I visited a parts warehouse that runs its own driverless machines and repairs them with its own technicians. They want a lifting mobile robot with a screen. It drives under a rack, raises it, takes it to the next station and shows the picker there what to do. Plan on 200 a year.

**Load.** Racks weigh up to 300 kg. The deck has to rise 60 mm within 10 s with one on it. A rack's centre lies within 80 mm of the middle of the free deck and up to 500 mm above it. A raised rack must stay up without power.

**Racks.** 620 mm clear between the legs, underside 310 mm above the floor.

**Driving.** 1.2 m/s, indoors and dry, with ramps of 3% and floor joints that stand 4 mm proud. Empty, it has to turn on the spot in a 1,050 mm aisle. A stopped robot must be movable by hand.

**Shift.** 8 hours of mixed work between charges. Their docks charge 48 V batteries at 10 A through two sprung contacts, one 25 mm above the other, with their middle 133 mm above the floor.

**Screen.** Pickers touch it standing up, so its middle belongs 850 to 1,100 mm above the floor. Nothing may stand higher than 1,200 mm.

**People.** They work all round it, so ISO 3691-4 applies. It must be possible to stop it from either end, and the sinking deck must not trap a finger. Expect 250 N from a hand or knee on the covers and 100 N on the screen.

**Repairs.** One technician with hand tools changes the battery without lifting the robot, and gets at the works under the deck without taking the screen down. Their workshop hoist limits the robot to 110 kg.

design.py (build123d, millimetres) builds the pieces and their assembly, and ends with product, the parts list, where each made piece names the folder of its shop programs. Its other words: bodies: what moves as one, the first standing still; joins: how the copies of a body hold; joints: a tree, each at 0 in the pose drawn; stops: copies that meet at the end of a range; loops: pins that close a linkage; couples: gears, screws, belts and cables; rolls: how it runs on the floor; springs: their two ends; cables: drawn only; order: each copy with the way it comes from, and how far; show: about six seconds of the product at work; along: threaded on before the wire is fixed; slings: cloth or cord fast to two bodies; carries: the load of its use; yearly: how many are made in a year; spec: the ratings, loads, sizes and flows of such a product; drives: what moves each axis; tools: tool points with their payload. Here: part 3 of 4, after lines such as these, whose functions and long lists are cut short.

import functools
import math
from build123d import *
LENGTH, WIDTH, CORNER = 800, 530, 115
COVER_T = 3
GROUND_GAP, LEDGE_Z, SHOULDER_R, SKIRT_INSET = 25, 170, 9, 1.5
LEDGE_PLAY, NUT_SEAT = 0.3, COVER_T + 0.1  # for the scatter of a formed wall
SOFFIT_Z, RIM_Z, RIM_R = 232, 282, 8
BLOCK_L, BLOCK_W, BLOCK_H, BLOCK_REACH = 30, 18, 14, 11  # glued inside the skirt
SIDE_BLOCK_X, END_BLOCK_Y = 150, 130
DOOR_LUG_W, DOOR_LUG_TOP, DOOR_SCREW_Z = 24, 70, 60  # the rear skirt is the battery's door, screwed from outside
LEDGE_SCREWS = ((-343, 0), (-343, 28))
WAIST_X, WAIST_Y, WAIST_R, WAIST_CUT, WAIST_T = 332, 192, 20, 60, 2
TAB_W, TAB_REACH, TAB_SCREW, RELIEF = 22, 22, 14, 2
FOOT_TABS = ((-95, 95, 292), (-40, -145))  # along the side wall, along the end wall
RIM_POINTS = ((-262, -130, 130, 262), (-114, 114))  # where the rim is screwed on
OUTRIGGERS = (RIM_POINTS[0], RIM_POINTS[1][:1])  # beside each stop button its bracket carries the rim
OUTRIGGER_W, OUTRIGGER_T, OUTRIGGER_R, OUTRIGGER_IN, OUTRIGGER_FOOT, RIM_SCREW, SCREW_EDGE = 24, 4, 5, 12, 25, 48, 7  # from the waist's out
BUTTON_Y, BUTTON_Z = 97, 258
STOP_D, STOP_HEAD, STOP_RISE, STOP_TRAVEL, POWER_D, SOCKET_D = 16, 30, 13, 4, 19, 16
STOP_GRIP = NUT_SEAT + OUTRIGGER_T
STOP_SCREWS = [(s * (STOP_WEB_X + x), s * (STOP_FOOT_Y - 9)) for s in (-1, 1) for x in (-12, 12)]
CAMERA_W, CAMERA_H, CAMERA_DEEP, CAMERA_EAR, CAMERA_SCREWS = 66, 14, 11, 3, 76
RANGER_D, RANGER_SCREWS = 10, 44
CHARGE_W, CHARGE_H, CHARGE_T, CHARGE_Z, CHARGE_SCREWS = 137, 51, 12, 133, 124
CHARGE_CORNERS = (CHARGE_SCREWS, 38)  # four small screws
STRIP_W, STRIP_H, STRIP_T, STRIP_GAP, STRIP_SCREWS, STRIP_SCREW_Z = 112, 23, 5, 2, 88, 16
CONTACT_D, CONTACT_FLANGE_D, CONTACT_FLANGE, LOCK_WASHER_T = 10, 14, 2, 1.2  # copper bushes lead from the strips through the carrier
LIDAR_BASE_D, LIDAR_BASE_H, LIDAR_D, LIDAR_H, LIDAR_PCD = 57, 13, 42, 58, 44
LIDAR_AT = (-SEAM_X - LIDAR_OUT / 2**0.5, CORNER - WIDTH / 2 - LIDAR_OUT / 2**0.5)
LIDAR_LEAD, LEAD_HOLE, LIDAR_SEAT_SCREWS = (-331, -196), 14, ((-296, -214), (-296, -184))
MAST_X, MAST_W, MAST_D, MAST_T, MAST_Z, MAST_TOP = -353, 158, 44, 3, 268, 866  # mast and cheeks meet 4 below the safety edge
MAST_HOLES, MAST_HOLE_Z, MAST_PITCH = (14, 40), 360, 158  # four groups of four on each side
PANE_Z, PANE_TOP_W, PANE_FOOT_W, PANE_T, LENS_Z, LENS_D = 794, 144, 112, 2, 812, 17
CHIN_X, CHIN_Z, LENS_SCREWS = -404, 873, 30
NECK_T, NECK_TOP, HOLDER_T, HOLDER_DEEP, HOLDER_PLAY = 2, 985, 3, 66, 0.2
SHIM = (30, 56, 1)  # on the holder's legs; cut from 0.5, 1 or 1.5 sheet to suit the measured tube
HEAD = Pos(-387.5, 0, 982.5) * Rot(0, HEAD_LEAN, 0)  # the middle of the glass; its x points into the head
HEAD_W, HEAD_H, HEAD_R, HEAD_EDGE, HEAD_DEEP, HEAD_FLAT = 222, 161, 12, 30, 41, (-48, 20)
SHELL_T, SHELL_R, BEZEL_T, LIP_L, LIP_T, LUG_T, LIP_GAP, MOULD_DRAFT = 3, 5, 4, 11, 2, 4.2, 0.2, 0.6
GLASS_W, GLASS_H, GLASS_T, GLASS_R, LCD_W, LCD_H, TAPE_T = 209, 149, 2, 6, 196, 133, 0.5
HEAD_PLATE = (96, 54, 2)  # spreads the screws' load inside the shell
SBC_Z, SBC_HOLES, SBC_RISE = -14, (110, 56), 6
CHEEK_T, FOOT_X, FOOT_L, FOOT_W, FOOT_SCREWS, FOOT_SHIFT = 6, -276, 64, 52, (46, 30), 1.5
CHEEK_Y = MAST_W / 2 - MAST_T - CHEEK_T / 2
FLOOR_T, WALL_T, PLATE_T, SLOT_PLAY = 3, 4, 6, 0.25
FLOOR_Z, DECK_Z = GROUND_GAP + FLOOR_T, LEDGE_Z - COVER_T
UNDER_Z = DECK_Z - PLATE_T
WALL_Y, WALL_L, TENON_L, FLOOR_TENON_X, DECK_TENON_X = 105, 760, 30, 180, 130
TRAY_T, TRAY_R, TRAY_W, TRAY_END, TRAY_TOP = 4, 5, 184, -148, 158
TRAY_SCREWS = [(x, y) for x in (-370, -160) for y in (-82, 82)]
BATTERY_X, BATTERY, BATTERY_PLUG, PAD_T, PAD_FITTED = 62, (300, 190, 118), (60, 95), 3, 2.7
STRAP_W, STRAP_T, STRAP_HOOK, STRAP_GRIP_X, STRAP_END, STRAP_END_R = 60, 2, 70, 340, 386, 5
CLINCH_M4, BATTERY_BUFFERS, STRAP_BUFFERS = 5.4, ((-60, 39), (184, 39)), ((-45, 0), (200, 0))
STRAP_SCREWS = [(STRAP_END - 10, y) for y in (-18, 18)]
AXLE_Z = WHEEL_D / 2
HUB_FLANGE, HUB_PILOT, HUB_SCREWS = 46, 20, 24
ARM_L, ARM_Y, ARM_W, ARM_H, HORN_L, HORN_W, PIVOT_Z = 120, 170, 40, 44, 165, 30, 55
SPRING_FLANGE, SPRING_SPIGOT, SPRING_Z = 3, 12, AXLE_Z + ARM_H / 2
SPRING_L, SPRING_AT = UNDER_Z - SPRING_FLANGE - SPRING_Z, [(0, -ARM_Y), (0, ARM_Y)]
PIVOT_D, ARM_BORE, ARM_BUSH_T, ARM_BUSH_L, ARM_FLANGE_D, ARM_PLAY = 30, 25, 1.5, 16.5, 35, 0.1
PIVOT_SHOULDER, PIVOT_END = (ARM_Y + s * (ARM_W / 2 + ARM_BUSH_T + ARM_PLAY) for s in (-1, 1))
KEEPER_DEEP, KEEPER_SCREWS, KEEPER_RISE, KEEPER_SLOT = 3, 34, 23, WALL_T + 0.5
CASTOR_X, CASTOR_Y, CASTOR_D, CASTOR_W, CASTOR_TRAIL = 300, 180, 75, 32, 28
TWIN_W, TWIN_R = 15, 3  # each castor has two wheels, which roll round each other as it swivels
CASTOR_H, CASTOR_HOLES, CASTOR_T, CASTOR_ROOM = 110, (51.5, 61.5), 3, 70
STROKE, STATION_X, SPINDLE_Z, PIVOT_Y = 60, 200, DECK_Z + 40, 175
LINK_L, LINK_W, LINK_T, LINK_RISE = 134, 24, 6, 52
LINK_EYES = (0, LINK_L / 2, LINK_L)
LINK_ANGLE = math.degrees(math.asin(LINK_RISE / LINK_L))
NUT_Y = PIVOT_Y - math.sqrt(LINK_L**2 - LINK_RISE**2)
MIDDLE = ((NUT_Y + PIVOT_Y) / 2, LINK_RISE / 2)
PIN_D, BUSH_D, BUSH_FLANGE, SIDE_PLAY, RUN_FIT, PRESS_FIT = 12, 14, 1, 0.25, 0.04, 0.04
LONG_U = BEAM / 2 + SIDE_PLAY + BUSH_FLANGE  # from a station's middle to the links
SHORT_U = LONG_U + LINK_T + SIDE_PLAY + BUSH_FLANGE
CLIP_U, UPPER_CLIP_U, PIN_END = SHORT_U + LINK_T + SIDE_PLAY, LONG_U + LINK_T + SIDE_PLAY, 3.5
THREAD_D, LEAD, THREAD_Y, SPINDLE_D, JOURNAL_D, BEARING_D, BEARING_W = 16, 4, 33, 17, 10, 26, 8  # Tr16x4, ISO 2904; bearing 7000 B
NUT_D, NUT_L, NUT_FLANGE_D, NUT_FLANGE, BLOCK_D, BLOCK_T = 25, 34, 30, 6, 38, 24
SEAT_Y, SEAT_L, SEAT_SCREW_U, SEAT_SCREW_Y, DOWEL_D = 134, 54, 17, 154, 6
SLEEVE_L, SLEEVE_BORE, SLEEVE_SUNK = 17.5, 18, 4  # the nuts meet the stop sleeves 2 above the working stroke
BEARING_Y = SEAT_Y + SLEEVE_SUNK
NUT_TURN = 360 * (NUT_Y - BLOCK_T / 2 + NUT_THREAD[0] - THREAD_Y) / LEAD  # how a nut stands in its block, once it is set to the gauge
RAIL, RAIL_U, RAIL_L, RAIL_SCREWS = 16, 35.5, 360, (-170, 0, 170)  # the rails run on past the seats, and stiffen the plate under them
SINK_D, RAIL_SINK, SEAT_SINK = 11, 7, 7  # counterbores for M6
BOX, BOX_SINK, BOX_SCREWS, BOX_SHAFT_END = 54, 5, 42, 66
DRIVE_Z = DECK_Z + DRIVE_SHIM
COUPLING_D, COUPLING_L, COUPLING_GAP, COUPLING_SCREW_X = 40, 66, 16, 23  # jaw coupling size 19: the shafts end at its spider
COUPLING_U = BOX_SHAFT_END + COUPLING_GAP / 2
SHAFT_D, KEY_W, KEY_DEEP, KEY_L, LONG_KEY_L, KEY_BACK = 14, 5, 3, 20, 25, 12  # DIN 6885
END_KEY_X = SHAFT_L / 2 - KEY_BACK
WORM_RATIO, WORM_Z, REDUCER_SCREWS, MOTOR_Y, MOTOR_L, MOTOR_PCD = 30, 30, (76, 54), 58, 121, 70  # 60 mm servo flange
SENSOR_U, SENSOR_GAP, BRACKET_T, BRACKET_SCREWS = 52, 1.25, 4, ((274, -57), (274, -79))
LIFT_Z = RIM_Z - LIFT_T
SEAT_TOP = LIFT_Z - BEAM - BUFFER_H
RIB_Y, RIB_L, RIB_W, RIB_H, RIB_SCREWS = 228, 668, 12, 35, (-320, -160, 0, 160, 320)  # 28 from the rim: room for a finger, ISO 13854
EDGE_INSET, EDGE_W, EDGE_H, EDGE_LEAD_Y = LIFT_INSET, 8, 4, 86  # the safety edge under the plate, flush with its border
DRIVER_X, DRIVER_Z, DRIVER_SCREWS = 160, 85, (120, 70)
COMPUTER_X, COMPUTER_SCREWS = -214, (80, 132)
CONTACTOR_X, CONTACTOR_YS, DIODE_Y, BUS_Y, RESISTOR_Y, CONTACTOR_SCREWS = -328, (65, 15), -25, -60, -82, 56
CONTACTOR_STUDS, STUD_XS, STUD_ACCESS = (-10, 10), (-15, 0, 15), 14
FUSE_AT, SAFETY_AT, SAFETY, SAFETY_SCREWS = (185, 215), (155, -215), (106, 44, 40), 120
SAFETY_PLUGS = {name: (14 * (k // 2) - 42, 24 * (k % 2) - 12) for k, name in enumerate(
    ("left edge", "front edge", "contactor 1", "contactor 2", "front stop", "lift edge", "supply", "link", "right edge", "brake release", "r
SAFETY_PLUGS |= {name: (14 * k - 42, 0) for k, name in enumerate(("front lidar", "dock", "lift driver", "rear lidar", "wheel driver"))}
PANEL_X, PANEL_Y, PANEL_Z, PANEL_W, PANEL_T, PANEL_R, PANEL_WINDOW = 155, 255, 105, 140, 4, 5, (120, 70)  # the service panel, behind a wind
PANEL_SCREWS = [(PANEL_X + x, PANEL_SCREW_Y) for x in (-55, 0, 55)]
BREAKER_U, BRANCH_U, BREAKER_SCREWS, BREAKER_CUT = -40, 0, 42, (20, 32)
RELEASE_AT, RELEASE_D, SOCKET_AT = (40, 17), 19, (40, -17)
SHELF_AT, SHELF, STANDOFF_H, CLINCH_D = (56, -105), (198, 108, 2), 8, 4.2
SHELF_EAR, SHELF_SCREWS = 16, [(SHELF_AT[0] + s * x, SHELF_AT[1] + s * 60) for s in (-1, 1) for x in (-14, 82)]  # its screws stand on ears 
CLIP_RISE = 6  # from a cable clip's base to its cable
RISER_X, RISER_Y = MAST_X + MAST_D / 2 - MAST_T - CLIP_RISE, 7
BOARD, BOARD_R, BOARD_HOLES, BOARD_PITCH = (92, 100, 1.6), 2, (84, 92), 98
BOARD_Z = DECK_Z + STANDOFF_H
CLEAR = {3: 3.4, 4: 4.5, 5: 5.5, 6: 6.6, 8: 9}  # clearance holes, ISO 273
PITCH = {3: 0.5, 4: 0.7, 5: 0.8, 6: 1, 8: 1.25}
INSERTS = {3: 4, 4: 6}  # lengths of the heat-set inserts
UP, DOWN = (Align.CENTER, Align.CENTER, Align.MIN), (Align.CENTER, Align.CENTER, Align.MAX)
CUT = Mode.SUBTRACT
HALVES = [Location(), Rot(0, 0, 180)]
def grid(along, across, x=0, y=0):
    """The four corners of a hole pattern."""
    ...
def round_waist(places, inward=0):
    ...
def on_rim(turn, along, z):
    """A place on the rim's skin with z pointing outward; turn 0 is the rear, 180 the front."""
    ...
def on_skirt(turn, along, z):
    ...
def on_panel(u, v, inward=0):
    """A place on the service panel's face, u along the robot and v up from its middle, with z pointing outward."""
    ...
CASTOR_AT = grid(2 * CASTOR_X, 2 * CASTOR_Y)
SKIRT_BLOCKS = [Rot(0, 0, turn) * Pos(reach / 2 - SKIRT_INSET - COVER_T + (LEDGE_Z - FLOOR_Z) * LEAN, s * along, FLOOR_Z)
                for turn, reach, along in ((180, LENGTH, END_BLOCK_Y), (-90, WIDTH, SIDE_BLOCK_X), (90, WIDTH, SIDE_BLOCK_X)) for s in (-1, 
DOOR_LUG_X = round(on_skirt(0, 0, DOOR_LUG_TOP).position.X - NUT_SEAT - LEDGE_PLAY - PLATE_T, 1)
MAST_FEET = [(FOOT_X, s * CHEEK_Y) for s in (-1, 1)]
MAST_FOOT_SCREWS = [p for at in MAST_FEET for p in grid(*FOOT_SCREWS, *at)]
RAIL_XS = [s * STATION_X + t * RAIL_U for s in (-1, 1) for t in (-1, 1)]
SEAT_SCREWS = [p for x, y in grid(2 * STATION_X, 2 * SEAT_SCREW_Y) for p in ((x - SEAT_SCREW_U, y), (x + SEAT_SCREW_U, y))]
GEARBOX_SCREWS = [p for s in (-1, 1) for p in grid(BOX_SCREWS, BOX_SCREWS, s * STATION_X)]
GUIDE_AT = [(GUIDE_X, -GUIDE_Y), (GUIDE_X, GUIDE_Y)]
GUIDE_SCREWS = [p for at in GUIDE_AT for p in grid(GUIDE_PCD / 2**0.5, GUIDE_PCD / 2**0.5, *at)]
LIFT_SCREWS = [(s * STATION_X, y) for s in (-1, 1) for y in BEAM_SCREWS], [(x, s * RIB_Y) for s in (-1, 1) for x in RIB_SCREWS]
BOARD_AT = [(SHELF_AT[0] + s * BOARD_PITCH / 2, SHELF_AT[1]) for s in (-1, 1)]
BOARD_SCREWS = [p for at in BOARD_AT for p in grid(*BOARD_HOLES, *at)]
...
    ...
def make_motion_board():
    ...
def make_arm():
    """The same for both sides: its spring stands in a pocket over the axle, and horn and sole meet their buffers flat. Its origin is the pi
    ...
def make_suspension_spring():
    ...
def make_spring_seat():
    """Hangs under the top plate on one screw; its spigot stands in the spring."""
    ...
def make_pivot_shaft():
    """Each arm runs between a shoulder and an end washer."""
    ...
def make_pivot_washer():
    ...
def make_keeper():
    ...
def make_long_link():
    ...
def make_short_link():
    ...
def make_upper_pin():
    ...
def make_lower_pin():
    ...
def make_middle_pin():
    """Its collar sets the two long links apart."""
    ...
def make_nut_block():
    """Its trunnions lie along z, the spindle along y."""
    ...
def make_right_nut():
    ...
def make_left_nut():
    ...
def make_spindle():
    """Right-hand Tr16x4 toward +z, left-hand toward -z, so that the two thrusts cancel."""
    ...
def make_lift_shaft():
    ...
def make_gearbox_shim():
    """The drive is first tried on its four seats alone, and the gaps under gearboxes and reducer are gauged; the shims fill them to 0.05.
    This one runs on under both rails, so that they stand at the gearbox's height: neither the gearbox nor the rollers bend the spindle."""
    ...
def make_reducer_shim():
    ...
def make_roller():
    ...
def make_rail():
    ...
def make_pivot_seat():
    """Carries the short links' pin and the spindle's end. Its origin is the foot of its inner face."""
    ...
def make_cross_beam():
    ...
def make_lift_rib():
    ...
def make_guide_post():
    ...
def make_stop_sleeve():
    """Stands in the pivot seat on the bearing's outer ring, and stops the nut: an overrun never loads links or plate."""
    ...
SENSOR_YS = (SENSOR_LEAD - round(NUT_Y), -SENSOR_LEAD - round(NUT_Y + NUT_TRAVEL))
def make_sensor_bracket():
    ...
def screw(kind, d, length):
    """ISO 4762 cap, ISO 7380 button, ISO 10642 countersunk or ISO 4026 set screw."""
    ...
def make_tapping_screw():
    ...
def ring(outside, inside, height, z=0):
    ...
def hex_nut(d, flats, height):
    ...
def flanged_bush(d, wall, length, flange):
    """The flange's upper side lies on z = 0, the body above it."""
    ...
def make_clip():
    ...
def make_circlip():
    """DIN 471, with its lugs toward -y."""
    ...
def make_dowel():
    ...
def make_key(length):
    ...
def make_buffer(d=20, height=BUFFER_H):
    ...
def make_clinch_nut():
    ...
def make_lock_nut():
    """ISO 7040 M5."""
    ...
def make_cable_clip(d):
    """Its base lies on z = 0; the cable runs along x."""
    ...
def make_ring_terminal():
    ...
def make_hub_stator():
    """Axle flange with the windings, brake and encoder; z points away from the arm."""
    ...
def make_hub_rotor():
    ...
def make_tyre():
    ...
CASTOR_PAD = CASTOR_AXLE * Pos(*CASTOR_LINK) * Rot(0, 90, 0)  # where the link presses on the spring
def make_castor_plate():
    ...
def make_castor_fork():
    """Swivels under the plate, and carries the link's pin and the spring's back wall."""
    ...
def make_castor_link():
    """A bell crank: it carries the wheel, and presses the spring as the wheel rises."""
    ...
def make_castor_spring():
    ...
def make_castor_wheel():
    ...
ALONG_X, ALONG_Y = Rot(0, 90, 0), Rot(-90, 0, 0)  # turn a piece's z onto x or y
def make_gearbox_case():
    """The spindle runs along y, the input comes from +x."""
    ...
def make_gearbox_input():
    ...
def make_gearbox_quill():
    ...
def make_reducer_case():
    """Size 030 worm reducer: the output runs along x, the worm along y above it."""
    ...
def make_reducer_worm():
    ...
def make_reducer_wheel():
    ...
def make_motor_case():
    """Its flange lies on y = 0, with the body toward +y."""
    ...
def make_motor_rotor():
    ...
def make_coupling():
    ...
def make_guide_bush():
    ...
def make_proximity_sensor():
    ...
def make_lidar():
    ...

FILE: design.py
def make_depth_camera():
    """Its glass lies on z = 0 and looks along +z."""
    with BuildPart() as camera:
        with BuildSketch():
            RectangleRounded(CAMERA_H, CAMERA_W, 1.5)
        extrude(amount=-CAMERA_DEEP)
        with BuildSketch(Plane.XY.offset(-CAMERA_DEEP)):
            SlotOverall(CAMERA_SCREWS + 9, 9, rotation=90)
            circles([(0, s * CAMERA_SCREWS / 2) for s in (-1, 1)], 3.2)
        extrude(amount=CAMERA_EAR)
        with GridLocations(0, 22, 1, 3):
            bore(7, 0.4)
    return camera.part


def make_mast_camera():
    with BuildPart() as camera:
        with Locations((0, 0, -SHELL_T)):
            Box(22, LENS_SCREWS + 10, 10, align=DOWN)
            Cylinder(LENS_D / 2 - 1.5, SHELL_T - 0.2, align=UP)
            with GridLocations(0, LENS_SCREWS, 1, 2):
                bore(3, 7)
    return camera.part


def make_ranger():
    with BuildPart() as ranger:
        with Locations((0, 0, -COVER_T)):
            Box(16, RANGER_SCREWS + 10, 9, align=DOWN)
            Cylinder(RANGER_D / 2, COVER_T + 0.5, align=UP)
            with GridLocations(0, RANGER_SCREWS, 1, 2):
                bore(3, 7)
    return ranger.part


def make_stop_body():
    with BuildPart() as body:
        revolve(half_section((0, -30), (7.3, -30), (7.3, -12), (STOP_D / 2, -12), (STOP_D / 2, 0), (11, 0), (11, 2), (10, 3), (6.15, 3), (6.15, -8), (0, -8)), Axis.Z)
        with Locations(*[(x, y, -30) for x, y in grid(6, 6)]):  # solder tabs of the two channels
            Box(2.8, 0.5, 5, align=DOWN)
    return body.part


def make_stop_head():
    with BuildPart() as head:
        with Locations((0, 0, STOP_RISE)):
            Cylinder(STOP_HEAD / 2, STOP_RISE - 3 - STOP_TRAVEL, align=DOWN)
            fillet(head.edges().group_by(Axis.Z)[-1], 5)
            Cylinder(6, STOP_RISE + 8 - STOP_TRAVEL, align=DOWN)
    return head.part


def make_power_button():
    with BuildPart() as button:
        revolve(half_section((0, -30), (8.5, -30), (8.5, -16), (POWER_D / 2, -16), (POWER_D / 2, 0), (12.5, 0), (12.5, 1.2), (11.5, 2.2), (8.8, 2.2), (8.8, 1), (8.5, 1), (8.5, 2.5), (0, 2.5)), Axis.Z)
        with Locations((-5.5, 0, -30), (5.5, 0, -30)):
            Box(0.5, 2.8, 5, align=DOWN)
    return button.part


def make_charging_socket():
    with BuildPart() as socket:
        revolve(half_section((0, -16), (SOCKET_D / 2, -16), (SOCKET_D / 2, 0), (10, 0), (10, 2), (7.5, 2), (7.5, 6), (6.2, 6), (6.2, 3), (0, 3)), Axis.Z)
        with Locations((0, -3, 3), (0, 3, 3)):
            bore(2.6, 9)
        with Locations((-3.5, 0, 3), (3.5, 0, 3)):  # pilot contacts, which the plug bridges
            bore(1.2, 6)
    return socket.part


def make_brake_release():
    with BuildPart() as switch:
        revolve(half_section((0, -32), (8.5, -32), (8.5, -14), (RELEASE_D / 2, -14), (RELEASE_D / 2, 0), (11.5, 0), (11.5, 1.5), (9.5, 4), (0, 4)), Axis.Z)
        with Locations((0, 0, 4)):
            Box(2, 8, 12, align=DOWN, mode=CUT)  # keyhole
    return switch.part


def make_display():
    with BuildPart() as display:
        with BuildSketch(Plane.YZ):
            RectangleRounded(GLASS_W, GLASS_H, GLASS_R)
        extrude(amount=GLASS_T)
        with Locations((GLASS_T, 0, 0)):
            Box(5, LCD_W, LCD_H, align=(Align.MIN, Align.CENTER, Align.CENTER))
    return display.part


def make_display_tape():
    with BuildPart() as tape:
        with BuildSketch(Plane.YZ.offset(GLASS_T)):
            RectangleRounded(GLASS_W, GLASS_H, GLASS_R)
            RectangleRounded(LCD_W + 2, LCD_H + 2, 1, mode=CUT)
        extrude(amount=TAPE_T)
    return tape.part


def make_screen_computer():
    with BuildPart() as computer:
        with BuildSketch():
            RectangleRounded(SBC_HOLES[1] + 8, SBC_HOLES[0] + 8, 3)
            circles(grid(*SBC_HOLES[::-1]), 3.2)
        extrude(amount=2.4)
        with Locations((4, 0, 2.4)):
            Box(34, 34, 9, align=UP)  # heat sink
        with Locations(*[(-25, y, 2.4) for y in (-35, -21, -7, 7, 21, 35)]):
            Box(14, 12, 8, align=UP)  # sockets
    return computer.part


def make_speaker():
    with BuildPart() as speaker:
        revolve(half_section((0, 1.5), (16, 0), (18, 0), (18, 2.5), (9, 3.5), (9, 5.5), (0, 5.5)), Axis.Z)
    return speaker.part


def make_antenna():
    with BuildPart() as antenna:
        Box(12, 42, 0.6, align=UP)
    return antenna.part


def make_battery():
    with BuildPart() as battery:
        Box(*BATTERY, align=UP)
        fillet(battery.edges(), 4)
        with Locations((BATTERY[0] / 2, *BATTERY_PLUG)):  # keyed plug toward the door: power and CAN
            Box(24, 16, 32)
    return battery.part


def servo_driver(sockets):
    """Its base lies on z = 0, the plugs point along +z."""
    with BuildPart() as driver:
        with BuildSketch():
            RectangleRounded(DRIVER_SCREWS[0] + 12, DRIVER_SCREWS[1] + 20, 3)
            circles(grid(*DRIVER_SCREWS), CLEAR[4])
        extrude(amount=4)
        Box(DRIVER_SCREWS[0] - 14, DRIVER_SCREWS[1] + 20, 28, align=UP)
        with Locations(*[(x, y, 28) for x, y in sockets]):
            Box(22, 14, 8, align=UP)
    return driver.part


DRIVER_PLUGS = [(-36, -28), (-36, 28), (0, -28), (0, 28), (36, -28), (36, 28), (36, 0)]


def make_wheel_driver():
    return servo_driver(DRIVER_PLUGS)


def make_lift_driver():
    return servo_driver(DRIVER_PLUGS[:-1])


def make_computer():
    with BuildPart() as computer:
        with BuildSketch():
            RectangleRounded(COMPUTER_SCREWS[0] + 20, COMPUTER_SCREWS[1] + 12, 3)
            circles(grid(*COMPUTER_SCREWS), CLEAR[4])
        extrude(amount=4)
        Box(COMPUTER_SCREWS[0] + 20, COMPUTER_SCREWS[1] - 14, 36, align=UP)
        with Locations((14, 0, 36)):
            with GridLocations(0, 10, 1, 11):
                Box(70, 3, 8, align=UP)  # fins
        with Locations((-36, 0, 36)):
            with GridLocations(0, 18, 1, 6):
                Box(16, 15, 8, align=UP)  # sockets
    return computer.part


def footed_base():
    with BuildSketch() as base:
        SlotOverall(CONTACTOR_SCREWS + 14, 20)
        circles([(s * CONTACTOR_SCREWS / 2, 0) for s in (-1, 1)], CLEAR[4])
    return base.sketch


def make_contactor():
    with BuildPart() as contactor:
        extrude(footed_base(), amount=4)
        Cylinder(20, 48, align=UP)
        with Locations(*[(x, 0, 48) for x in CONTACTOR_STUDS]):
            Cylinder(5, 8, align=UP)  # main terminals
    return contactor.part


def make_fuse():
    with BuildPart() as fuse:
        extrude(footed_base(), amount=4)
        Box(42, 24, 20, align=UP)
        with Locations((-15, 0, 20), (15, 0, 20)):
            Cylinder(5, 6, align=UP)
    return fuse.part


def make_charge_diode():
    with BuildPart() as diode:
        extrude(footed_base(), amount=4)
        Box(42, 24, 20, align=UP)
        with Locations(*[(x, 0, 20) for x in STUD_XS]):  # two anodes, then the cathode
            Cylinder(4, 6, align=UP)
        with Locations((0, 12, 12)):  # plug of the dock's signal
            Box(10, 8, 6)
    return diode.part


def make_brake_resistor():
    with BuildPart() as resistor:
        extrude(footed_base(), amount=4)
        Box(46, 16, 18, align=UP)
    return resistor.part


def make_safety_controller():
    with BuildPart() as controller:
        with BuildSketch():
            RectangleRounded(SAFETY_SCREWS + 14, SAFETY[1], 3)
            circles([(s * SAFETY_SCREWS / 2, 0) for s in (-1, 1)], CLEAR[4])
        extrude(amount=4)
        Box(*SAFETY, align=UP)
        with Locations(*[(x, y, SAFETY[2]) for x, y in SAFETY_PLUGS.values()]):
            Box(11, 9, 6, align=UP)
    return controller.part


BUS_STUDS = [(x, y) for x in STUD_XS for y in (-5, 5)]


def make_bus_bar():
    with BuildPart() as bar:
        extrude(footed_base(), amount=4)
        Box(42, 22, 20, align=UP)
        with Locations(*[(x, y, 20) for x, y in BUS_STUDS]):
            Cylinder(3, 6, align=UP)
    return bar.part


def panel_unit(depth, studs):
    """Screwed behind the service panel: its face lies on z = 0, and its rocker or lid stands through toward +z."""
    with BuildPart() as body:
        Box(BREAKER_CUT[0] + 4, BREAKER_SCREWS + 10, depth, align=DOWN)
        Box(BREAKER_CUT[0] - 3, BREAKER_CUT[1] - 3, PANEL_T + 4, align=UP)
        with Locations(*[(0, y, -depth) for y in studs]):
            Cylinder(5, STUD_H, align=DOWN)
        with GridLocations(0, BREAKER_SCREWS, 1, 2):
            bore(3, 7)
    return body.part


BREAKER_DEEP, BREAKER_STUDS, BRANCH_DEEP, BRANCH_STUDS, STUD_H = 42, (-15, 15), 28, (-18, -6, 6, 18), 8


def make_main_switch():
    return panel_unit(BREAKER_DEEP, BREAKER_STUDS)


def make_branch_fuses():
    return panel_unit(BRANCH_DEEP, BRANCH_STUDS)


# ---- Where the copies stand

FLIP = Rot(180, 0, 0)
SIDES = (-1, 1)  # left, right


def at_height(z, points, turn=Location()):
    return [Pos(x, y, z) * turn for x, y in points]


def on_wall(side, x, z, out=0):
    """A place on a frame wall's outer face, with z pointing outward."""
    return Pos(x, side * (WALL_Y + out), z) * Rot(-90 * side, 0, 0)

def link_place(u, y, z, angle):
    """A link's first eye at (u, y, z) in a linkage, its length at angle to y, its thickness away from the station's middle."""
    return Plane((u, y, z), (0, math.cos(math.radians(angle)), math.sin(math.radians(angle))), (math.copysign(1, u), 0, 0)).location


ARMS = [Pos(-ARM_L, s * ARM_Y, PIVOT_Z) for s in SIDES]
HUBS = [Pos(0, s * (ARM_Y + ARM_W / 2), AXLE_Z) * Rot(-90 * s, 0, 0) for s in SIDES]
PIVOT_ENDS = [Pos(-ARM_L, s * PIVOT_END, PIVOT_Z) * Rot(-90 * s, 0, 0) for s in SIDES]
CASTORS = at_height(CASTOR_H, CASTOR_AT)
LINKAGES = [Pos(x, 0, SPINDLE_Z) * Rot(0, 0, 90 - 90 * s) for x in (-STATION_X, STATION_X) for s in SIDES]  # y points outward
GEARBOXES = [Pos(-STATION_X, 0, SPINDLE_Z), Pos(STATION_X, 0, SPINDLE_Z) * Rot(0, 0, 180)]
REDUCER, MOTOR = Pos(0, 0, SPINDLE_Z), Pos(0, MOTOR_Y, SPINDLE_Z + WORM_Z)
LONG_LINKS = [k * link_place(s * LONG_U, NUT_Y, 0, LINK_ANGLE) for k in LINKAGES for s in SIDES]
SHORT_LINKS = [k * link_place(s * SHORT_U, PIVOT_Y, 0, 180 - LINK_ANGLE) for k in LINKAGES for s in SIDES]
ROLLERS = [k * link_place(s * SHORT_U, NUT_Y, 0, 0) for k in LINKAGES for s in SIDES]
LINK_BUSHES = [p * Pos(x, 0) for links, eyes in ((LONG_LINKS, LINK_EYES), (SHORT_LINKS, LINK_EYES[:2])) for p in links for x in eyes] + ROLLERS
CLIPS = [k * link_place(s * u, y, z, -90) for u, y, z in ((CLIP_U, NUT_Y, 0), (CLIP_U, *MIDDLE), (CLIP_U, PIVOT_Y, 0), (UPPER_CLIP_U, PIVOT_Y, LINK_RISE)) for k in LINKAGES for s in SIDES]
NUTS = [k * Pos(0, NUT_Y - BLOCK_T / 2, 0) * ALONG_Y for k in LINKAGES]
BEARINGS = [k * Pos(0, BEARING_Y, 0) * ALONG_Y for k in LINKAGES]
SENSORS = [Pos(STATION_X + CLIP_U + PIN_END + SENSOR_GAP, y, SPINDLE_Z) * ALONG_X for y in SENSOR_YS]
LIDARS = [half * Pos(*LIDAR_AT, LEDGE_Z) for half in HALVES]
STOPS = [on_rim(turn, BUTTON_Y, BUTTON_Z) for turn in (180, 0)]
RIM_SEATS = [p * Pos(0, 0, SOFFIT_Z) * FLIP for p in round_waist(RIM_POINTS, -RIM_SCREW)]
RANGERS = [on_rim(turn, 0, BUTTON_Z) for turn in (-90, 90)]
POWER, SOCKET, RELEASE = on_rim(180, -BUTTON_Y, BUTTON_Z), on_panel(*SOCKET_AT), on_panel(*RELEASE_AT)
BREAKER, BRANCH = on_panel(BREAKER_U, 0, PANEL_T), on_panel(BRANCH_U, 0, PANEL_T)
CHARGER = Plane((-LENGTH / 2, 0, CHARGE_Z), (0, -1, 0), (-1, 0, 0)).location
STRIP_BOLTS = [CHARGER * Pos(s * STRIP_SCREWS / 2, t * STRIP_SCREW_Z) for t in (1, -1) for s in SIDES]  # the first of each strip takes its lead
STRIP_WASHERS = [p * Pos(0, 0, -CHARGE_T - CONTACT_FLANGE - (k + 1) % 2) * FLIP for k, p in enumerate(STRIP_BOLTS)]
CAMERAS = [FRONT_CAMERA, CHIN_CAMERA]
DRIVERS = [on_wall(s, DRIVER_X, DRIVER_Z) for s in SIDES]
# Cable clips on the frame, under the lift plate and in the mast
MOTOR_CLIPS = [Pos(75, -65, UNDER_Z) * FLIP * Rot(0, 0, 90), on_wall(-1, 45, 137)]
DECK_CLIPS = [(-320, -5, 90), (-315, -85, 0), (-245, -40, 0), (-225, -190, 90), (-160, -55, 0), (-160, 65, 0), (20, 25, 90)]  # x, y, turn
FLOOR_CLIPS = [(-160, -125, 0), (-50, 125, 0), (-90, -140, 0), (45, -140, 0), (45, -120, 0), (-160, 130, 0), (45, 130, 0)]
WALL_CLIPS = {-1: [(245, 57, 0)], 1: [(245, 57, 0)]}  # x, z, turn
FRAME_CLIPS = [*[("Top plate-1", Pos(x, y, UNDER_Z) * FLIP * Rot(0, 0, turn)) for x, y, turn in DECK_CLIPS], *[("Floor-1", Pos(x, y, FLOOR_Z) * Rot(0, 0, turn)) for x, y, turn in FLOOR_CLIPS],
               *[(f"Wall-{n}", on_wall(s, x, z) * Rot(0, 0, turn)) for n, s in enumerate(SIDES, 1) for x, z, turn in WALL_CLIPS[s]]]
PLATE_CLIP, CHEEK_CLIP = Pos(-300, EDGE_LEAD_Y, LIFT_Z) * FLIP, Pos(-300, CHEEK_Y + CHEEK_T / 2, 245) * ALONG_Y
MAST_CLIPS = [Pos(RISER_X + CLIP_RISE, s * RISER_Y, MAST_TOP - 20) * Rot(0, -90, 0) for s in SIDES]
TRAY_Z = FLOOR_Z + TRAY_T

if __name__ == "__main__":
    wall, arch, cheek, seat, beam, rail, rib = make_wall(), make_castor_arch(), make_mast_cheek(), make_pivot_seat(), make_cross_beam(), make_rail(), make_lift_rib()
    side_rim, waist, block, lidar_seat, outrigger = make_side_rim(), make_waist(), make_skirt_block(), make_lidar_seat(), make_outrigger()
    arm, castor_link, buffer, clinch_nut, cable_clip = make_arm(), make_castor_link(), make_buffer(), make_clinch_nut(), make_cable_clip(4)
    long_link, short_link, roller, clip, spindle = make_long_link(), make_short_link(), make_roller(), make_clip(), make_spindle()
    left_nut, right_nut = make_left_nut(), make_right_nut()
    upper_pin, middle_pin, lower_pin, nut_block, guide_post = make_upper_pin(), make_middle_pin(), make_lower_pin(), make_nut_block(), make_guide_post()
    castor_plate, castor_fork, castor_wheel, tapping, dowel = make_castor_plate(), make_castor_fork(), make_castor_wheel(), make_tapping_screw(), make_dowel()
    assembly = Compound(children=[
        Pos(0, 0, GROUND_GAP) * make_floor(),  # Floor-1
        *[Plane.XZ.offset(-s * (WALL_Y - WALL_T / 2) - WALL_T / 2).location * wall for s in SIDES],  # Wall
        *[p * half * arch for p, half in zip(CASTORS, 2 * HALVES[::-1])],  # Castor arch
        *[Pos(DOOR_LUG_X, s * END_BLOCK_Y, 0) * Plane.YZ.location * make_door_lug() for s in SIDES],  # Door lug
        Pos(0, 0, UNDER_Z) * make_top_plate(),  # Top plate-1
        *[p * castor_plate for p in CASTORS],  # Castor plate
        *[p * castor_fork for p in CASTORS],  # Castor fork
        *[p * castor_link for p in CASTORS],  # Castor link
        *[p * CASTOR_PAD * make_castor_spring() for p in CASTORS],  # Castor spring
        *[p * Pos(0, s * (CASTOR_W - TWIN_W) / 2) * castor_wheel for s in SIDES for p in CASTORS],  # Castor wheel
        *[p * Pos(x, y, -CASTOR_T) * FLIP * screw("cap", 8, 12) for p in CASTORS for x, y in grid(*CASTOR_HOLES)],  # Castor screw
        Pos(-ARM_L, 0, PIVOT_Z) * Rot(90, 0, 0) * make_pivot_shaft(),  # Pivot shaft-1
        on_wall(-1, -ARM_L, PIVOT_Z) * make_keeper(),  # Keeper-1
        *[on_wall(-1, -ARM_L + s * KEEPER_SCREWS / 2, PIVOT_Z + KEEPER_RISE, WALL_T) * screw("cap", 4, 8) for s in SIDES],  # Keeper screw
        *[p * make_pivot_washer() for p in PIVOT_ENDS],  # Pivot washer
        *[p * Pos(0, 0, WALL_T) * screw("cap", 8, 16) for p in PIVOT_ENDS],  # Pivot screw
        *[p * arm for p in ARMS],  # Suspension arm
        *[p * Rot(90 * s, 0, 0) * Pos(0, 0, -ARM_W / 2) * flanged_bush(ARM_BORE, ARM_BUSH_T, ARM_BUSH_L, ARM_FLANGE_D) for p in ARMS for s in SIDES],  # Arm bush
        *[p * make_hub_stator() for p in HUBS],  # Hub motor stator
        *[p * make_hub_rotor() for p in HUBS],  # Hub motor rotor
        *[p * make_tyre() for p in HUBS],  # Tyre
        *[p * Pos(x, y, -ARM_W) * FLIP * screw("cap", 6, 50) for p in HUBS for x, y in grid(HUB_SCREWS, HUB_SCREWS)],  # Hub screw
        *[p * make_suspension_spring() for p in at_height(SPRING_Z, SPRING_AT)],  # Suspension spring
        *[p * make_spring_seat() for p in at_height(UNDER_Z, SPRING_AT, FLIP)],  # Spring seat
        *[p * screw("cap", 6, 16) for p in at_height(DECK_Z, SPRING_AT)],  # Spring seat screw
        *[Pos(HORN_L - ARM_L, s * ARM_Y, UNDER_Z) * buffer for s in SIDES],  # Bump buffer
        *[p * buffer for p in at_height(FLOOR_Z, SPRING_AT, FLIP)],  # Droop buffer
        *[Pos(x, 0, DRIVE_Z) * rail for x in RAIL_XS],  # Roller rail
        *[Pos(x, y, DRIVE_Z + RAIL - RAIL_SINK) * screw("cap", 6, 16) for x in RAIL_XS for y in RAIL_SCREWS],  # Rail screw
        *[Pos(s * STATION_X, 0, DECK_Z) * make_gearbox_shim() for s in SIDES],  # Gearbox shim
        Pos(0, 0, DECK_Z) * make_reducer_shim(),  # Reducer shim-1
        REDUCER * make_reducer_case(),  # Worm reducer case-1
        REDUCER * make_reducer_worm(),  # Worm reducer worm-1
        REDUCER * make_reducer_wheel(),  # Worm reducer wheel-1
        *[p * screw("cap", 6, 16) for p in at_height(DRIVE_Z + 6, grid(*REDUCER_SCREWS))],  # Reducer screw
        MOTOR * make_motor_case(),  # Lift motor stator-1
        MOTOR * make_motor_rotor(),  # Lift motor rotor-1
        *[MOTOR * ALONG_Y * Pos(x, y, 7) * screw("cap", 5, 14) for x, y in grid(MOTOR_PCD / 2**0.5, MOTOR_PCD / 2**0.5)],  # Motor screw
        REDUCER * ALONG_X * make_lift_shaft(),  # Lift shaft-1
        *[Pos(s * END_KEY_X, 0, SPINDLE_Z + SHAFT_D / 2 - KEY_DEEP) * make_key(KEY_L) for s in SIDES],  # Coupling key
        REDUCER * Pos(0, 0, SHAFT_D / 2 - KEY_DEEP) * make_key(LONG_KEY_L),  # Reducer key-1
        *[p * Pos(COUPLING_U, 0, 0) * make_coupling() for p in GEARBOXES],  # Coupling
        *[p * Pos(COUPLING_U + s * COUPLING_SCREW_X, 0, SHAFT_D / 2 - KEY_DEEP + KEY_W + 10) * screw("set", 5, 10) for p in GEARBOXES for s in SIDES],  # Coupling screw
        *[p * make_gearbox_case() for p in GEARBOXES],  # Bevel gearbox case
        *[p * make_gearbox_input() for p in GEARBOXES],  # Bevel gearbox input
        *[p * make_gearbox_quill() for p in GEARBOXES],  # Bevel gearbox quill
        *[p * screw("cap", 5, 70) for p in at_height(SPINDLE_Z + BOX / 2 - BOX_SINK, GEARBOX_SCREWS)],  # Gearbox screw
        *[Pos(s * STATION_X, 0, SPINDLE_Z) * ALONG_Y * spindle for s in SIDES],  # Lift spindle
        *[Pos(s * STATION_X, 0, SPINDLE_Z + SPINDLE_D / 2 - KEY_DEEP) * Rot(0, 0, 90) * make_key(LONG_KEY_L) for s in SIDES],  # Spindle key
        *[p * Rot(0, 0, 180 - NUT_TURN) * left_nut for p in NUTS[::2]],  # Left nut
        *[p * Rot(0, 0, NUT_TURN) * right_nut for p in NUTS[1::2]],  # Right nut
        *[k * Pos(0, NUT_Y, 0) * ALONG_X * nut_block for k in LINKAGES],  # Nut block
        *[k * Pos(0, NUT_Y, (NUT_D - RUN_FIT) / 2 + 8) * screw("set", 6, 8) for k in LINKAGES],  # Nut set screw
        *[p * Pos(0, 0, BLOCK_T) * Rot(0, 0, 180) * make_circlip() for p in NUTS],  # Nut circlip
        *[k * Pos(0, SEAT_Y, DECK_Z - SPINDLE_Z) * seat for k in LINKAGES],  # Pivot seat
        *[p * dowel for p in at_height(UNDER_Z, grid(2 * STATION_X, 2 * SEAT_SCREW_Y))],  # Seat dowel
        *[p * screw("cap", 6, 60) for p in at_height(SEAT_TOP - SEAT_SINK, SEAT_SCREWS)],  # Seat screw
        *[p * ring(15.1, JOURNAL_D, BEARING_W) for p in BEARINGS],  # Spindle bearing inner
        *[p * ring(BEARING_D, 15.2, BEARING_W) for p in BEARINGS],  # Spindle bearing outer
        *[p * Pos(0, 0, -SLEEVE_L) * make_stop_sleeve() for p in BEARINGS],  # Stop sleeve
        *[k * Pos(0, PIVOT_Y, SEAT_TOP - SPINDLE_Z) * FLIP * buffer for k in LINKAGES],  # Lift buffer
        *[k * Pos(0, PIVOT_Y, 0) * ALONG_X * lower_pin for k in LINKAGES],  # Lower pin
        *[k * Pos(0, *MIDDLE) * ALONG_X * middle_pin for k in LINKAGES],  # Middle pin
        *[k * Pos(0, PIVOT_Y, LINK_RISE) * ALONG_X * upper_pin for k in LINKAGES],  # Upper pin
        *[p * long_link for p in LONG_LINKS],  # Long link
        *[p * short_link for p in SHORT_LINKS],  # Short link
        *[p * roller for p in ROLLERS],  # Roller
        *[p * flanged_bush(PIN_D, BUSH_FLANGE, LINK_T + BUSH_FLANGE, 20) for p in LINK_BUSHES],  # Link bush
        *[p * clip for p in CLIPS],  # Link clip
        *[Pos(s * STATION_X, 0, LIFT_Z) * beam for s in SIDES],  # Cross beam
        Pos(0, 0, LIFT_Z) * make_lift_plate(),  # Lift plate-1
        *[Pos(0, s * RIB_Y, LIFT_Z) * rib for s in SIDES],  # Lift rib
        *[p * screw("sunk", 6, 16) for p in at_height(RIM_Z, [*LIFT_SCREWS[0], *LIFT_SCREWS[1], *GUIDE_AT])],  # Lift plate screw
        Pos(0, 0, RIM_Z) * make_mat(),  # Mat-1
        Pos(0, 0, LIFT_Z) * make_lift_edge(),  # Lift edge-1
        Location() * make_bellows(),  # Bellows-1
        *[p * guide_post for p in at_height(LIFT_Z, GUIDE_AT)],  # Guide post
        *[p * make_guide_bush() for p in at_height(DECK_Z, GUIDE_AT)],  # Guide bush
        *[p * ring(9, 4.3, 0.8) for p in at_height(DECK_Z + 8, GUIDE_SCREWS)],  # Guide bush washer
        *[p * screw("cap", 4, 16) for p in at_height(DECK_Z + 8.8, GUIDE_SCREWS)],  # Guide bush screw
        Location() * make_sensor_bracket(),  # Sensor bracket-1
        *[p * screw("cap", 5, 10) for p in at_height(DECK_Z + BRACKET_T, BRACKET_SCREWS)],  # Bracket screw
        *[p * make_proximity_sensor() for p in SENSORS],  # Limit sensor
        *[Pos(STATION_X + SENSOR_U + u, y, SPINDLE_Z) * ALONG_X * hex_nut(8, 13, 4) for u in (BRACKET_T, -4) for y in SENSOR_YS],  # Sensor nut
        *[p * make_cable_clip(6) for p in MOTOR_CLIPS],  # Motor cable clip
        *[p * cable_clip for p in [p for _, p in FRAME_CLIPS] + MAST_CLIPS],  # Cable clip
        *[p * make_cable_clip(2.5) for p in (PLATE_CLIP, CHEEK_CLIP)],  # Edge lead clip
        Pos(BATTERY_X, 0, FLOOR_Z) * make_battery(),  # Battery-1
        Pos(BATTERY_X, 0, FLOOR_Z + BATTERY[2] + PAD_FITTED - PAD_T) * make_battery_pad(),  # Battery pad-1
        Pos(BATTERY_X, 0, FLOOR_Z) * make_battery_strap(),  # Battery strap-1
        *[p * clinch_nut for p in at_height(GROUND_GAP, STRAP_SCREWS, FLIP)],  # Strap nut
        *[p * screw("cap", 4, 8) for p in at_height(FLOOR_Z + STRAP_T, STRAP_SCREWS)],  # Strap screw
        *[p * buffer for p in at_height(UNDER_Z, STRAP_BUFFERS)],  # Strap buffer
        *[on_wall(s, x, z, -WALL_T) * make_buffer(16, 5) for s in SIDES for x, z in BATTERY_BUFFERS],  # Battery buffer
        Location() * make_power_tray(),  # Power tray-1
        *[p * screw("button", 4, 8) for p in at_height(GROUND_GAP, TRAY_SCREWS, FLIP)],  # Tray screw
        Pos(COMPUTER_X, 0, TRAY_Z) * make_computer(),  # Navigation computer-1
        *[Pos(CONTACTOR_X, y, TRAY_Z) * make_contactor() for y in CONTACTOR_YS],  # Contactor
        Pos(CONTACTOR_X, DIODE_Y, TRAY_Z) * make_charge_diode(),  # Charge diode-1
        Pos(CONTACTOR_X, RESISTOR_Y, TRAY_Z) * make_brake_resistor(),  # Brake resistor-1
        Pos(CONTACTOR_X, BUS_Y, TRAY_Z) * make_bus_bar(),  # Return bus bar-1
        *[p * screw("cap", 4, 8) for p in at_height(TRAY_Z + 4, [*grid(*COMPUTER_SCREWS, COMPUTER_X), *UNIT_SCREWS])],  # Unit screw
        Pos(*FUSE_AT, FLOOR_Z) * make_fuse(),  # Fuse-1
        Pos(*SAFETY_AT, FLOOR_Z) * make_safety_controller(),  # Safety controller-1
        *[p * clinch_nut for p in at_height(GROUND_GAP, FLOOR_SCREWS, FLIP)],  # Floor nut
        *[p * screw("cap", 4, 10) for p in at_height(FLOOR_Z + 4, FLOOR_SCREWS)],  # Floor screw
        CHARGER * make_charging_carrier(),  # Charging carrier-1
        *[CHARGER * half * Pos(0, STRIP_ROWS[0]) * make_charging_strip() for half in HALVES],  # Charging strip
        *[p * screw("sunk", 5, 25) for p in STRIP_BOLTS],  # Strip screw
        *[p * Pos(0, 0, -CHARGE_T) * make_contact_bush() for p in STRIP_BOLTS],  # Contact bush
        *[p * Pos(0, 0, -CHARGE_T - CONTACT_FLANGE) * FLIP * make_ring_terminal() for p in STRIP_BOLTS[::2]],  # Ring terminal
        *[p * ring(9.2, 5.1, LOCK_WASHER_T) for p in STRIP_WASHERS],  # Strip washer
        *[p * Pos(0, 0, LOCK_WASHER_T) * Rot(0, 0, 30) * make_lock_nut() for p in STRIP_WASHERS],  # Strip nut
        *[CHARGER * Pos(s * CHARGE_SCREWS / 2, 0) * screw("sunk", 4, 16) for s in SIDES],  # Carrier screw
        *[CHARGER * Pos(p) * screw("sunk", 3, 16) for p in grid(*CHARGE_CORNERS)],  # Carrier corner screw
        Location() * make_service_panel(),  # Service panel-1
        *[p * clinch_nut for p in at_height(UNDER_Z - PANEL_T, PANEL_SCREWS, FLIP)],  # Panel nut
        *[p * screw("sunk", 4, 12) for p in at_height(DECK_Z, PANEL_SCREWS)],  # Panel screw
        BREAKER * make_main_switch(),  # Main switch-1
        BRANCH * make_branch_fuses(),  # Branch fuses-1
        *[p * Pos(0, s * BREAKER_SCREWS / 2, PANEL_T) * screw("button", 3, 8) for p in (BREAKER, BRANCH) for s in SIDES],  # Switch screw
        RELEASE * make_brake_release(),  # Brake release switch-1
        RELEASE * Pos(0, 0, -PANEL_T - 3) * hex_nut(RELEASE_D, 22, 3),  # Brake release nut-1
        DRIVERS[0] * make_wheel_driver(),  # Wheel driver-1
        DRIVERS[1] * make_lift_driver(),  # Lift driver-1
        *[p * Pos(x, y, 4) * screw("cap", 4, 8) for p in DRIVERS for x, y in grid(*DRIVER_SCREWS)],  # Driver screw
        Pos(0, 0, DECK_Z) * make_board_shelf(),  # Board shelf-1
        *[p * screw("cap", 4, 8) for p in at_height(DECK_Z + SHELF[2], SHELF_SCREWS)],  # Shelf screw
        *[p * ring(CLINCH_D, 3, STANDOFF_H) for p in at_height(DECK_Z, BOARD_SCREWS)],  # Stand-off
        Pos(*BOARD_AT[0], BOARD_Z) * make_power_board(),  # Power board-1
        Pos(*BOARD_AT[1], BOARD_Z) * make_motion_board(),  # Motion board-1
        *[p * screw("button", 3, 8) for p in at_height(BOARD_Z + BOARD[2], BOARD_SCREWS)],  # Board screw
        *[half * Pos(0, 0, DECK_Z) * lidar_seat for half in HALVES],  # Lidar seat
        *[p * make_lidar() for p in LIDARS],  # Lidar
        *[half * Pos(*LIDAR_LEAD, UNDER_Z) * flanged_bush(LEAD_HOLE - 4, 2, PLATE_T + COVER_T + 1.5, 18) for half in HALVES],  # Grommet
        *[p * FLIP * Rot(0, 0, 15 + a) * Pos(LIDAR_PCD / 2, 0, COVER_T) * screw("sunk", 3, 8) for p in LIDARS for a in (0, 120, 240)],  # Lidar screw
        *[half * p * screw("button", 4, 8) for half in HALVES for p in at_height(LEDGE_Z, LIDAR_SEAT_SCREWS)],  # Lidar seat screw
        *[half * waist for half in HALVES],  # Waist
        *[p * Pos(0, 0, DECK_Z + WAIST_T) * screw("cap", 5, 10) for p in round_waist(FOOT_TABS, TAB_SCREW)],  # Waist screw
        Location() * make_front_skirt(),  # Front skirt-1
        HALVES[1] * make_rear_skirt(),  # Rear skirt-1
        Location() * make_side_skirt(),  # Side skirt-1
        HALVES[1] * make_service_skirt(),  # Service skirt-1
        *[p * screw("sunk", 3, 8) for p in at_height(LEDGE_Z + LEDGE_PLAY, LEDGE_SCREWS)],  # Ledge screw
        *[Pos(on_skirt(0, s * END_BLOCK_Y, DOOR_SCREW_Z).position) * ALONG_X * Pos(0, 0, 0.05) * screw("button", 4, 10) for s in SIDES],  # Door screw
        *[p * block for p in SKIRT_BLOCKS],  # Skirt block
        *[p * Pos(-BLOCK_REACH, 0) * FLIP * ring(5, 4, INSERTS[4], -INSERTS[4]) for p in SKIRT_BLOCKS],  # Skirt insert
        *[p * Pos(-BLOCK_REACH, 0, -FLOOR_T) * FLIP * screw("button", 4, 10) for p in SKIRT_BLOCKS],  # Skirt screw
        *[half * make_end_bumper() for half in HALVES],  # End bumper
        *[half * make_side_bumper() for half in HALVES],  # Side bumper
        SOCKET * make_charging_socket(),  # Charging socket-1
        SOCKET * Pos(0, 0, -PANEL_T - 3) * hex_nut(SOCKET_D, 19, 3),  # Charging socket nut-1
        Location() * make_front_rim(),  # Front rim-1
        HALVES[1] * make_rear_rim(),  # Rear rim-1
        *[half * side_rim for half in HALVES],  # Side rim
        *[p * Pos(0, 0, DECK_Z) * outrigger for p in round_waist(OUTRIGGERS)],  # Outrigger
        *[p * Pos(0, 0, DECK_Z + OUTRIGGER_T) * screw("cap", 6, 10) for p in round_waist(OUTRIGGERS, OUTRIGGER_FOOT)],  # Outrigger screw
        *[half * make_stop_bracket() for half in HALVES[::-1]],  # Stop bracket
        *[p * screw("cap", 6, 10) for p in at_height(DECK_Z + OUTRIGGER_T, STOP_SCREWS)],  # Stop bracket screw
        *[p * ring(9, 4.3, 0.8) for p in RIM_SEATS],  # Rim washer
        *[p * Pos(0, 0, 0.8) * screw("button", 4, 8) for p in RIM_SEATS],  # Rim screw
        *[p * make_stop_body() for p in STOPS],  # Emergency stop body
        *[p * make_stop_head() for p in STOPS],  # Emergency stop head
        *[p * ring(20, STOP_D, 4, -STOP_GRIP - 4) for p in STOPS],  # Emergency stop nut
        POWER * make_power_button(),  # Power button-1
        POWER * Pos(0, 0, -NUT_SEAT - 3) * Rot(0, 0, 30) * hex_nut(POWER_D, 25, 3),  # Power button nut-1
        *[p * make_ranger() for p in RANGERS],  # Side range sensor
        *[p * Pos(0, s * RANGER_SCREWS / 2) * screw("sunk", 3, 8) for p in RANGERS for s in SIDES],  # Range sensor screw
        Location() * make_camera_bezel(),  # Camera bezel-1

        *[p * make_depth_camera() for p in CAMERAS],  # Depth camera
        *[FRONT_CAMERA * Pos(0, s * CAMERA_SCREWS / 2, -CAMERA_DEEP) * FLIP * tapping for s in SIDES],  # Camera screw
        *[p * make_mast_foot() for p in at_height(DECK_Z, MAST_FEET)],  # Mast foot
        *[Plane.XZ.offset(-s * CHEEK_Y - CHEEK_T / 2).location * cheek for s in SIDES],  # Mast cheek
        *[p * screw("cap", 6, 12) for p in at_height(DECK_Z + PLATE_T, MAST_FOOT_SCREWS)],  # Mast foot screw
        Pos(MAST_X, 0, 0) * make_mast(),  # Mast-1
        *[p * Pos(x, z) * screw("button", 4, 10) for p in MAST_SIDES for x, z in ROOT_SCREWS],  # Mast screw
        *[p * Pos(x, z) * screw("button", 4, 6) for p in MAST_SIDES for x, z in MAST_GROUPS[2]],  # Blanking screw
        Location() * make_neck(),  # Neck-1
        Location() * make_chin(),  # Chin-1
        Location() * make_head_holder(),  # Head holder-1
        *[p * Pos(0, MAST_HOLE_Z + 3 * MAST_PITCH, -MAST_T - HOLDER_PLAY - SHIM[2]) * make_neck_shim() for p in MAST_SIDES],  # Neck shim
        *[CHIN_CAMERA * Pos(0, s * CAMERA_SCREWS / 2) * FLIP * ring(CLINCH_D, 3, STANDOFF_H) for s in SIDES],  # Camera stand-off
        *[CHIN_CAMERA * Pos(0, s * CAMERA_SCREWS / 2, -CAMERA_DEEP) * FLIP * screw("button", 3, 8) for s in SIDES],  # Chin camera screw
        *[p * Pos(x, z) * screw("sunk", 3, 8) for p in MAST_SIDES for x, z in MAST_GROUPS[3]],  # Neck screw
        MAST_CAMERA * make_mast_camera(),  # Mast camera-1
        *[MAST_CAMERA * Pos(0, s * LENS_SCREWS / 2) * screw("sunk", 3, 8) for s in SIDES],  # Mast camera screw
        Plane.YZ.offset(MAST_X - MAST_D / 2 - PANE_T).location * make_camera_pane(),  # Camera pane-1
        HEAD * make_head_shell(),  # Head shell-1
        HEAD * Plane.YZ.offset(HEAD_DEEP - SHELL_T - HEAD_PLATE[2]).location * make_head_plate(),  # Head plate-1
        *[HEAD * p * Pos(0, 0, SHELL_T + HEAD_PLATE[2]) * screw("button", 3, 8) for p in NECK_PADS],  # Head screw
        HEAD * Pos(HEAD_DEEP - SHELL_T - SBC_RISE, 0, SBC_Z) * Rot(0, -90, 0) * make_screen_computer(),  # Screen computer-1
        *[HEAD * p * Pos(0, 0, 2.4) * tapping for p in SBC_POSTS],  # Computer screw
        HEAD * HEAD_BACK * make_speaker(),  # Speaker-1
        *[HEAD * HEAD_BACK * Pos(0, s * 68) * make_antenna() for s in SIDES],  # Antenna
        HEAD * make_head_bezel(),  # Head bezel-1
        *[HEAD * p * Pos(0, 0, -SHELL_T - LIP_GAP - 0.1) * ring(4, 3, INSERTS[3], -INSERTS[3]) for p in BEZEL_SCREWS],  # Bezel insert
        *[HEAD * p * screw("sunk", 3, 8) for p in BEZEL_SCREWS],  # Bezel screw
        HEAD * make_display_tape(),  # Display tape-1
        HEAD * make_display(),  # Touch display-1
    ])


# ---- The product


def c(name, *numbers):
    """Names of copies: c("Wall", 1, 2); a range gives all of its numbers."""
    return [f"{name}-{n}" for k in numbers for n in (k if isinstance(k, range) else [k])]


def every(name, count):
    return c(name, range(1, count + 1))


def link_bushes(m):
    return {"Long link": c("Link bush", range(3 * m - 2, 3 * m + 1)), "Short link": c("Link bush", 23 + 2 * m, 24 + 2 * m), "Roller": c("Link bush", 40 + m)}


def xyz(place):
    return [round(v, 3) for v in place.position]


def way(place, length=1):
    """The direction of a place's z."""
    return [round(v * length, 4) for v in place.z_axis.direction]


def made(name, material, finish, **more):
    return {name: {"folder": name.lower().replace(" ", "_"), "material": material, "finish": finish, **more}}


def unit(name, material, finish, grams, *threads):
    return {"bought": name, "material": material, "finish": finish, "grams": grams, **({"threads": list(threads)} if threads else {})}


def thread(d, start, end, male=False, pitch=None):
    return {"male": male, "d": d, "pitch": pitch or PITCH[d], "from": list(start), "to": list(end)}


def tapped(d, points, z0, z1):
    return [thread(d, (x, y, z0), (x, y, z1)) for x, y in points]


def put(copies, way=(0, 0, 1), travel=300):
    return {"put": [copies] if isinstance(copies, str) else copies, "from": list(way), "travel": travel}


def along(copies, *moves):
    return {"put": [copies] if isinstance(copies, str) else copies, "path": [list(m) for m in moves]}


def group(name, first, *steps):
    return {"group": name, "steps": [{"put": [first] if isinstance(first, str) else first}, *steps]}


def hinge(name, on, moves, at, axis, **more):
    return {"name": name, "type": "hinge", "on": on, "moves": moves, "at": list(at), "axis": list(axis), **more}


def slide(name, on, moves, at, axis, travel, **more):
    return {"name": name, "type": "slide", "on": on, "moves": moves, "at": list(at), "axis": list(axis), "range": [0, round(travel, 2)], **more}


X, Y, Z, BACK, LEFT, BELOW = (1, 0, 0), (0, 1, 0), (0, 0, 1), (-1, 0, 0), (0, -1, 0), (0, 0, -1)
WHITE, PAINT, FRAME, ZINC, ANODISED, BLACK = "white plastic", "white paint", "dark grey paint", "zinc steel", "anodised aluminium", "black plastic"
STEEL, ALLOY, SHEET_ALLOY = "mild steel S235", "aluminium 6061-T6", "aluminium 5052-H32"
HUB = "hub servo motor 5.5 inch, 48 V 250 W, 8 N m rated, 20 N m peak, with 4096 count encoder and power-off brake 12 N m"
CASTOR = "sprung twin-wheel swivel castor, top plate 77 x 67, 110 high, two wheels 75 x 15 of polyurethane 55 Shore D on ball bearings, damping polyurethane spring 150 N/mm over 10 mm, 150 kg"
SERVO = "servo motor 60 mm, 48 V 400 W, 1.27 N m at 3000 rpm, with absolute encoder and power-off brake 1.3 N m"
WORM = "worm gear reducer size 030, 30:1, 20 N m, hollow shaft 14, with feet"
BEVEL = "bevel gearbox 54 mm, 1:1, hardened spiral gears, 20 N m, hollow output shaft 17"
STOP = "emergency stop button 16 mm, low 30 mm head, twist release, 2 NC"
BUTTON = "stainless power button 19 mm with 25 mm head, momentary, 1 NO, 5 A"
INLET = "charging socket 16 mm, 2 female poles, 60 V 15 A, and 2 pilot contacts"
KEY_SWITCH = "key switch 19 mm, three positions, one with spring return, 2 NO and 1 NC, 60 V 2 A"
THRUST = "angular contact ball bearing 7000 B, 10 x 26 x 8, sealed"  # face to face: they take the thrust of a load that stands to one side
KEY = "parallel key DIN6885 A 5 x 5 x {}, steel C45"
LINED = "mild steel strip with sintered bronze and PTFE lining"
SCREWS = {  # those in metal are set with medium thread lock
    "ISO4762 M8x16": ["Pivot screw"], "ISO4762 M8x12": ["Castor screw"], "ISO4762 M6x60": ["Seat screw"], "ISO4762 M6x50": ["Hub screw"], "ISO4762 M6x16": ["Rail screw", "Spring seat screw", "Reducer screw"],
    "ISO4762 M6x12": ["Mast foot screw"], "ISO4762 M6x10": ["Outrigger screw", "Stop bracket screw"], "ISO4762 M5x70": ["Gearbox screw"], "ISO4762 M5x14": ["Motor screw"],
    "ISO4762 M5x10": ["Bracket screw", "Waist screw"], "ISO4762 M4x16": ["Guide bush screw"], "ISO4762 M4x10": ["Floor screw"],
    "ISO4762 M4x8": ["Keeper screw", "Unit screw", "Driver screw", "Shelf screw", "Strap screw"], "ISO7380 M4x10": ["Skirt screw"], "ISO7380 M4x8": ["Tray screw", "Rim screw"],
    "ISO7380 M3x8": ["Switch screw", "Board screw", "Chin camera screw", "Head screw"], "ISO10642 M6x16": ["Lift plate screw"], "ISO10642 M4x12": ["Panel screw"],
    "ISO10642 M3x8": ["Lidar screw", "Mast camera screw"], "TAPPING 2.9x9.5": ["Camera screw", "Computer screw"],
    "ISO4026 M6x8": ["Nut set screw"], "ISO4026 M5x10": ["Coupling screw"], "ISO7040 M5": ["Strip nut"], "ISO4035 M8x1": ["Sensor nut"], "CLINCH M4": ["Strap nut", "Floor nut", "Panel nut"],
    "ISO7089 M4": ["Rim washer", "Guide bush washer"], "ISO2338 6x16": ["Seat dowel"], "DIN6799 9": ["Link clip"],
    "INSERT M4x6": ["Skirt insert"], "INSERT M3x4": ["Bezel insert"], "STANDOFF M3x8": ["Stand-off", "Camera stand-off"],
    "FOOT 20x10": ["Bump buffer", "Droop buffer", "Lift buffer", "Strap buffer"], "FOOT 16x5": ["Battery buffer"],
}
PANEL_THREADS = tapped(3, [(0, s * BREAKER_SCREWS / 2) for s in SIDES], 0, -7)
PIECES = {
    **made("Floor", STEEL, FRAME), **made("Wall", STEEL, FRAME), **made("Castor arch", STEEL, FRAME), **made("Top plate", STEEL, FRAME),
    **made("Mast foot", STEEL, FRAME), **made("Mast cheek", STEEL, FRAME), **made("Waist", "steel DC01", PAINT), **made("Outrigger", "structural steel S355", ZINC),
    **made("Pivot shaft", "steel C45", "blackened steel"), **made("Keeper", STEEL, ZINC), **made("Suspension arm", ALLOY, ANODISED),
    **made("Suspension spring", "spring steel", "black paint"), **made("Spring seat", ALLOY, "aluminium"), **made("Pivot washer", STEEL, ZINC),
    **made("Roller rail", "steel C45", "blackened steel"), **made("Lift shaft", "steel C45", "blackened steel"),
    **made("Lift spindle", "steel C45", "bright steel"),
    **made("Left nut", "phosphor bronze", "bronze"), **made("Right nut", "phosphor bronze", "bronze"),
    **made("Nut block", "steel C45", "blackened steel"), **made("Pivot seat", ALLOY, ANODISED), **made("Cross beam", ALLOY, "aluminium"),
    **made("Lower pin", "steel C45", "bright steel"), **made("Middle pin", "steel C45", "bright steel"), **made("Upper pin", "steel C45", "bright steel"),
    **made("Long link", "structural steel S355", ZINC), **made("Short link", "structural steel S355", ZINC), **made("Roller", "steel C45", "bright steel"),
    **made("Lift plate", ALLOY, ANODISED), **made("Lift rib", ALLOY, "aluminium"), **made("Mat", "rubber NBR", "#444242 rubber"),
    **made("Guide post", "hardened shaft steel", "bright steel"), **made("Stop sleeve", "acetal (POM)", BLACK), **made("Contact bush", "copper", "copper"), **made("Sensor bracket", STEEL, ZINC),
    **made("Battery strap", "steel DC01", ZINC), **made("Battery pad", "rubber EPDM", "black rubber"), **made("Power tray", SHEET_ALLOY, "aluminium"),
    **made("Board shelf", SHEET_ALLOY, "aluminium"), **made("Power board", "FR4", "green"), **made("Motion board", "FR4", "green"),
    **made("Charging carrier", "phenolic laminate", "#8a6052 plastic"), **made("Charging strip", "copper", "copper"), **made("Lidar seat", SHEET_ALLOY, "black paint"),
    **made("Front skirt", "ABS", WHITE), **made("Rear skirt", "ABS", WHITE), **made("Side skirt", "ABS", WHITE), **made("Skirt block", "ABS", WHITE),
    **made("Front rim", "ABS", WHITE), **made("Rear rim", "ABS", WHITE), **made("Side rim", "ABS", WHITE), **made("Camera bezel", "PA12", WHITE),
    **made("Mast", "aluminium 6063-T6", PAINT), **made("Neck", "steel DC01", PAINT), **made("Chin", "steel DC01", PAINT), **made("Head holder", "steel DC01", PAINT),
    **made("Head plate", "steel DC01", ZINC), **made("Head shell", "ABS", WHITE), **made("Head bezel", "ABS", WHITE), **made("Camera pane", "acrylic", "#5c5c5c plastic"),
    **made("Stop bracket", STEEL, ZINC), **made("Door lug", STEEL, FRAME), **made("Service panel", SHEET_ALLOY, "aluminium"), **made("Service skirt", "ABS", WHITE), **made("Neck shim", "steel DC01", ZINC),
    **made("Gearbox shim", "steel DC01", ZINC), **made("Reducer shim", "steel DC01", ZINC),
    **{name: {"bought": size} for size, names in SCREWS.items() for name in names},
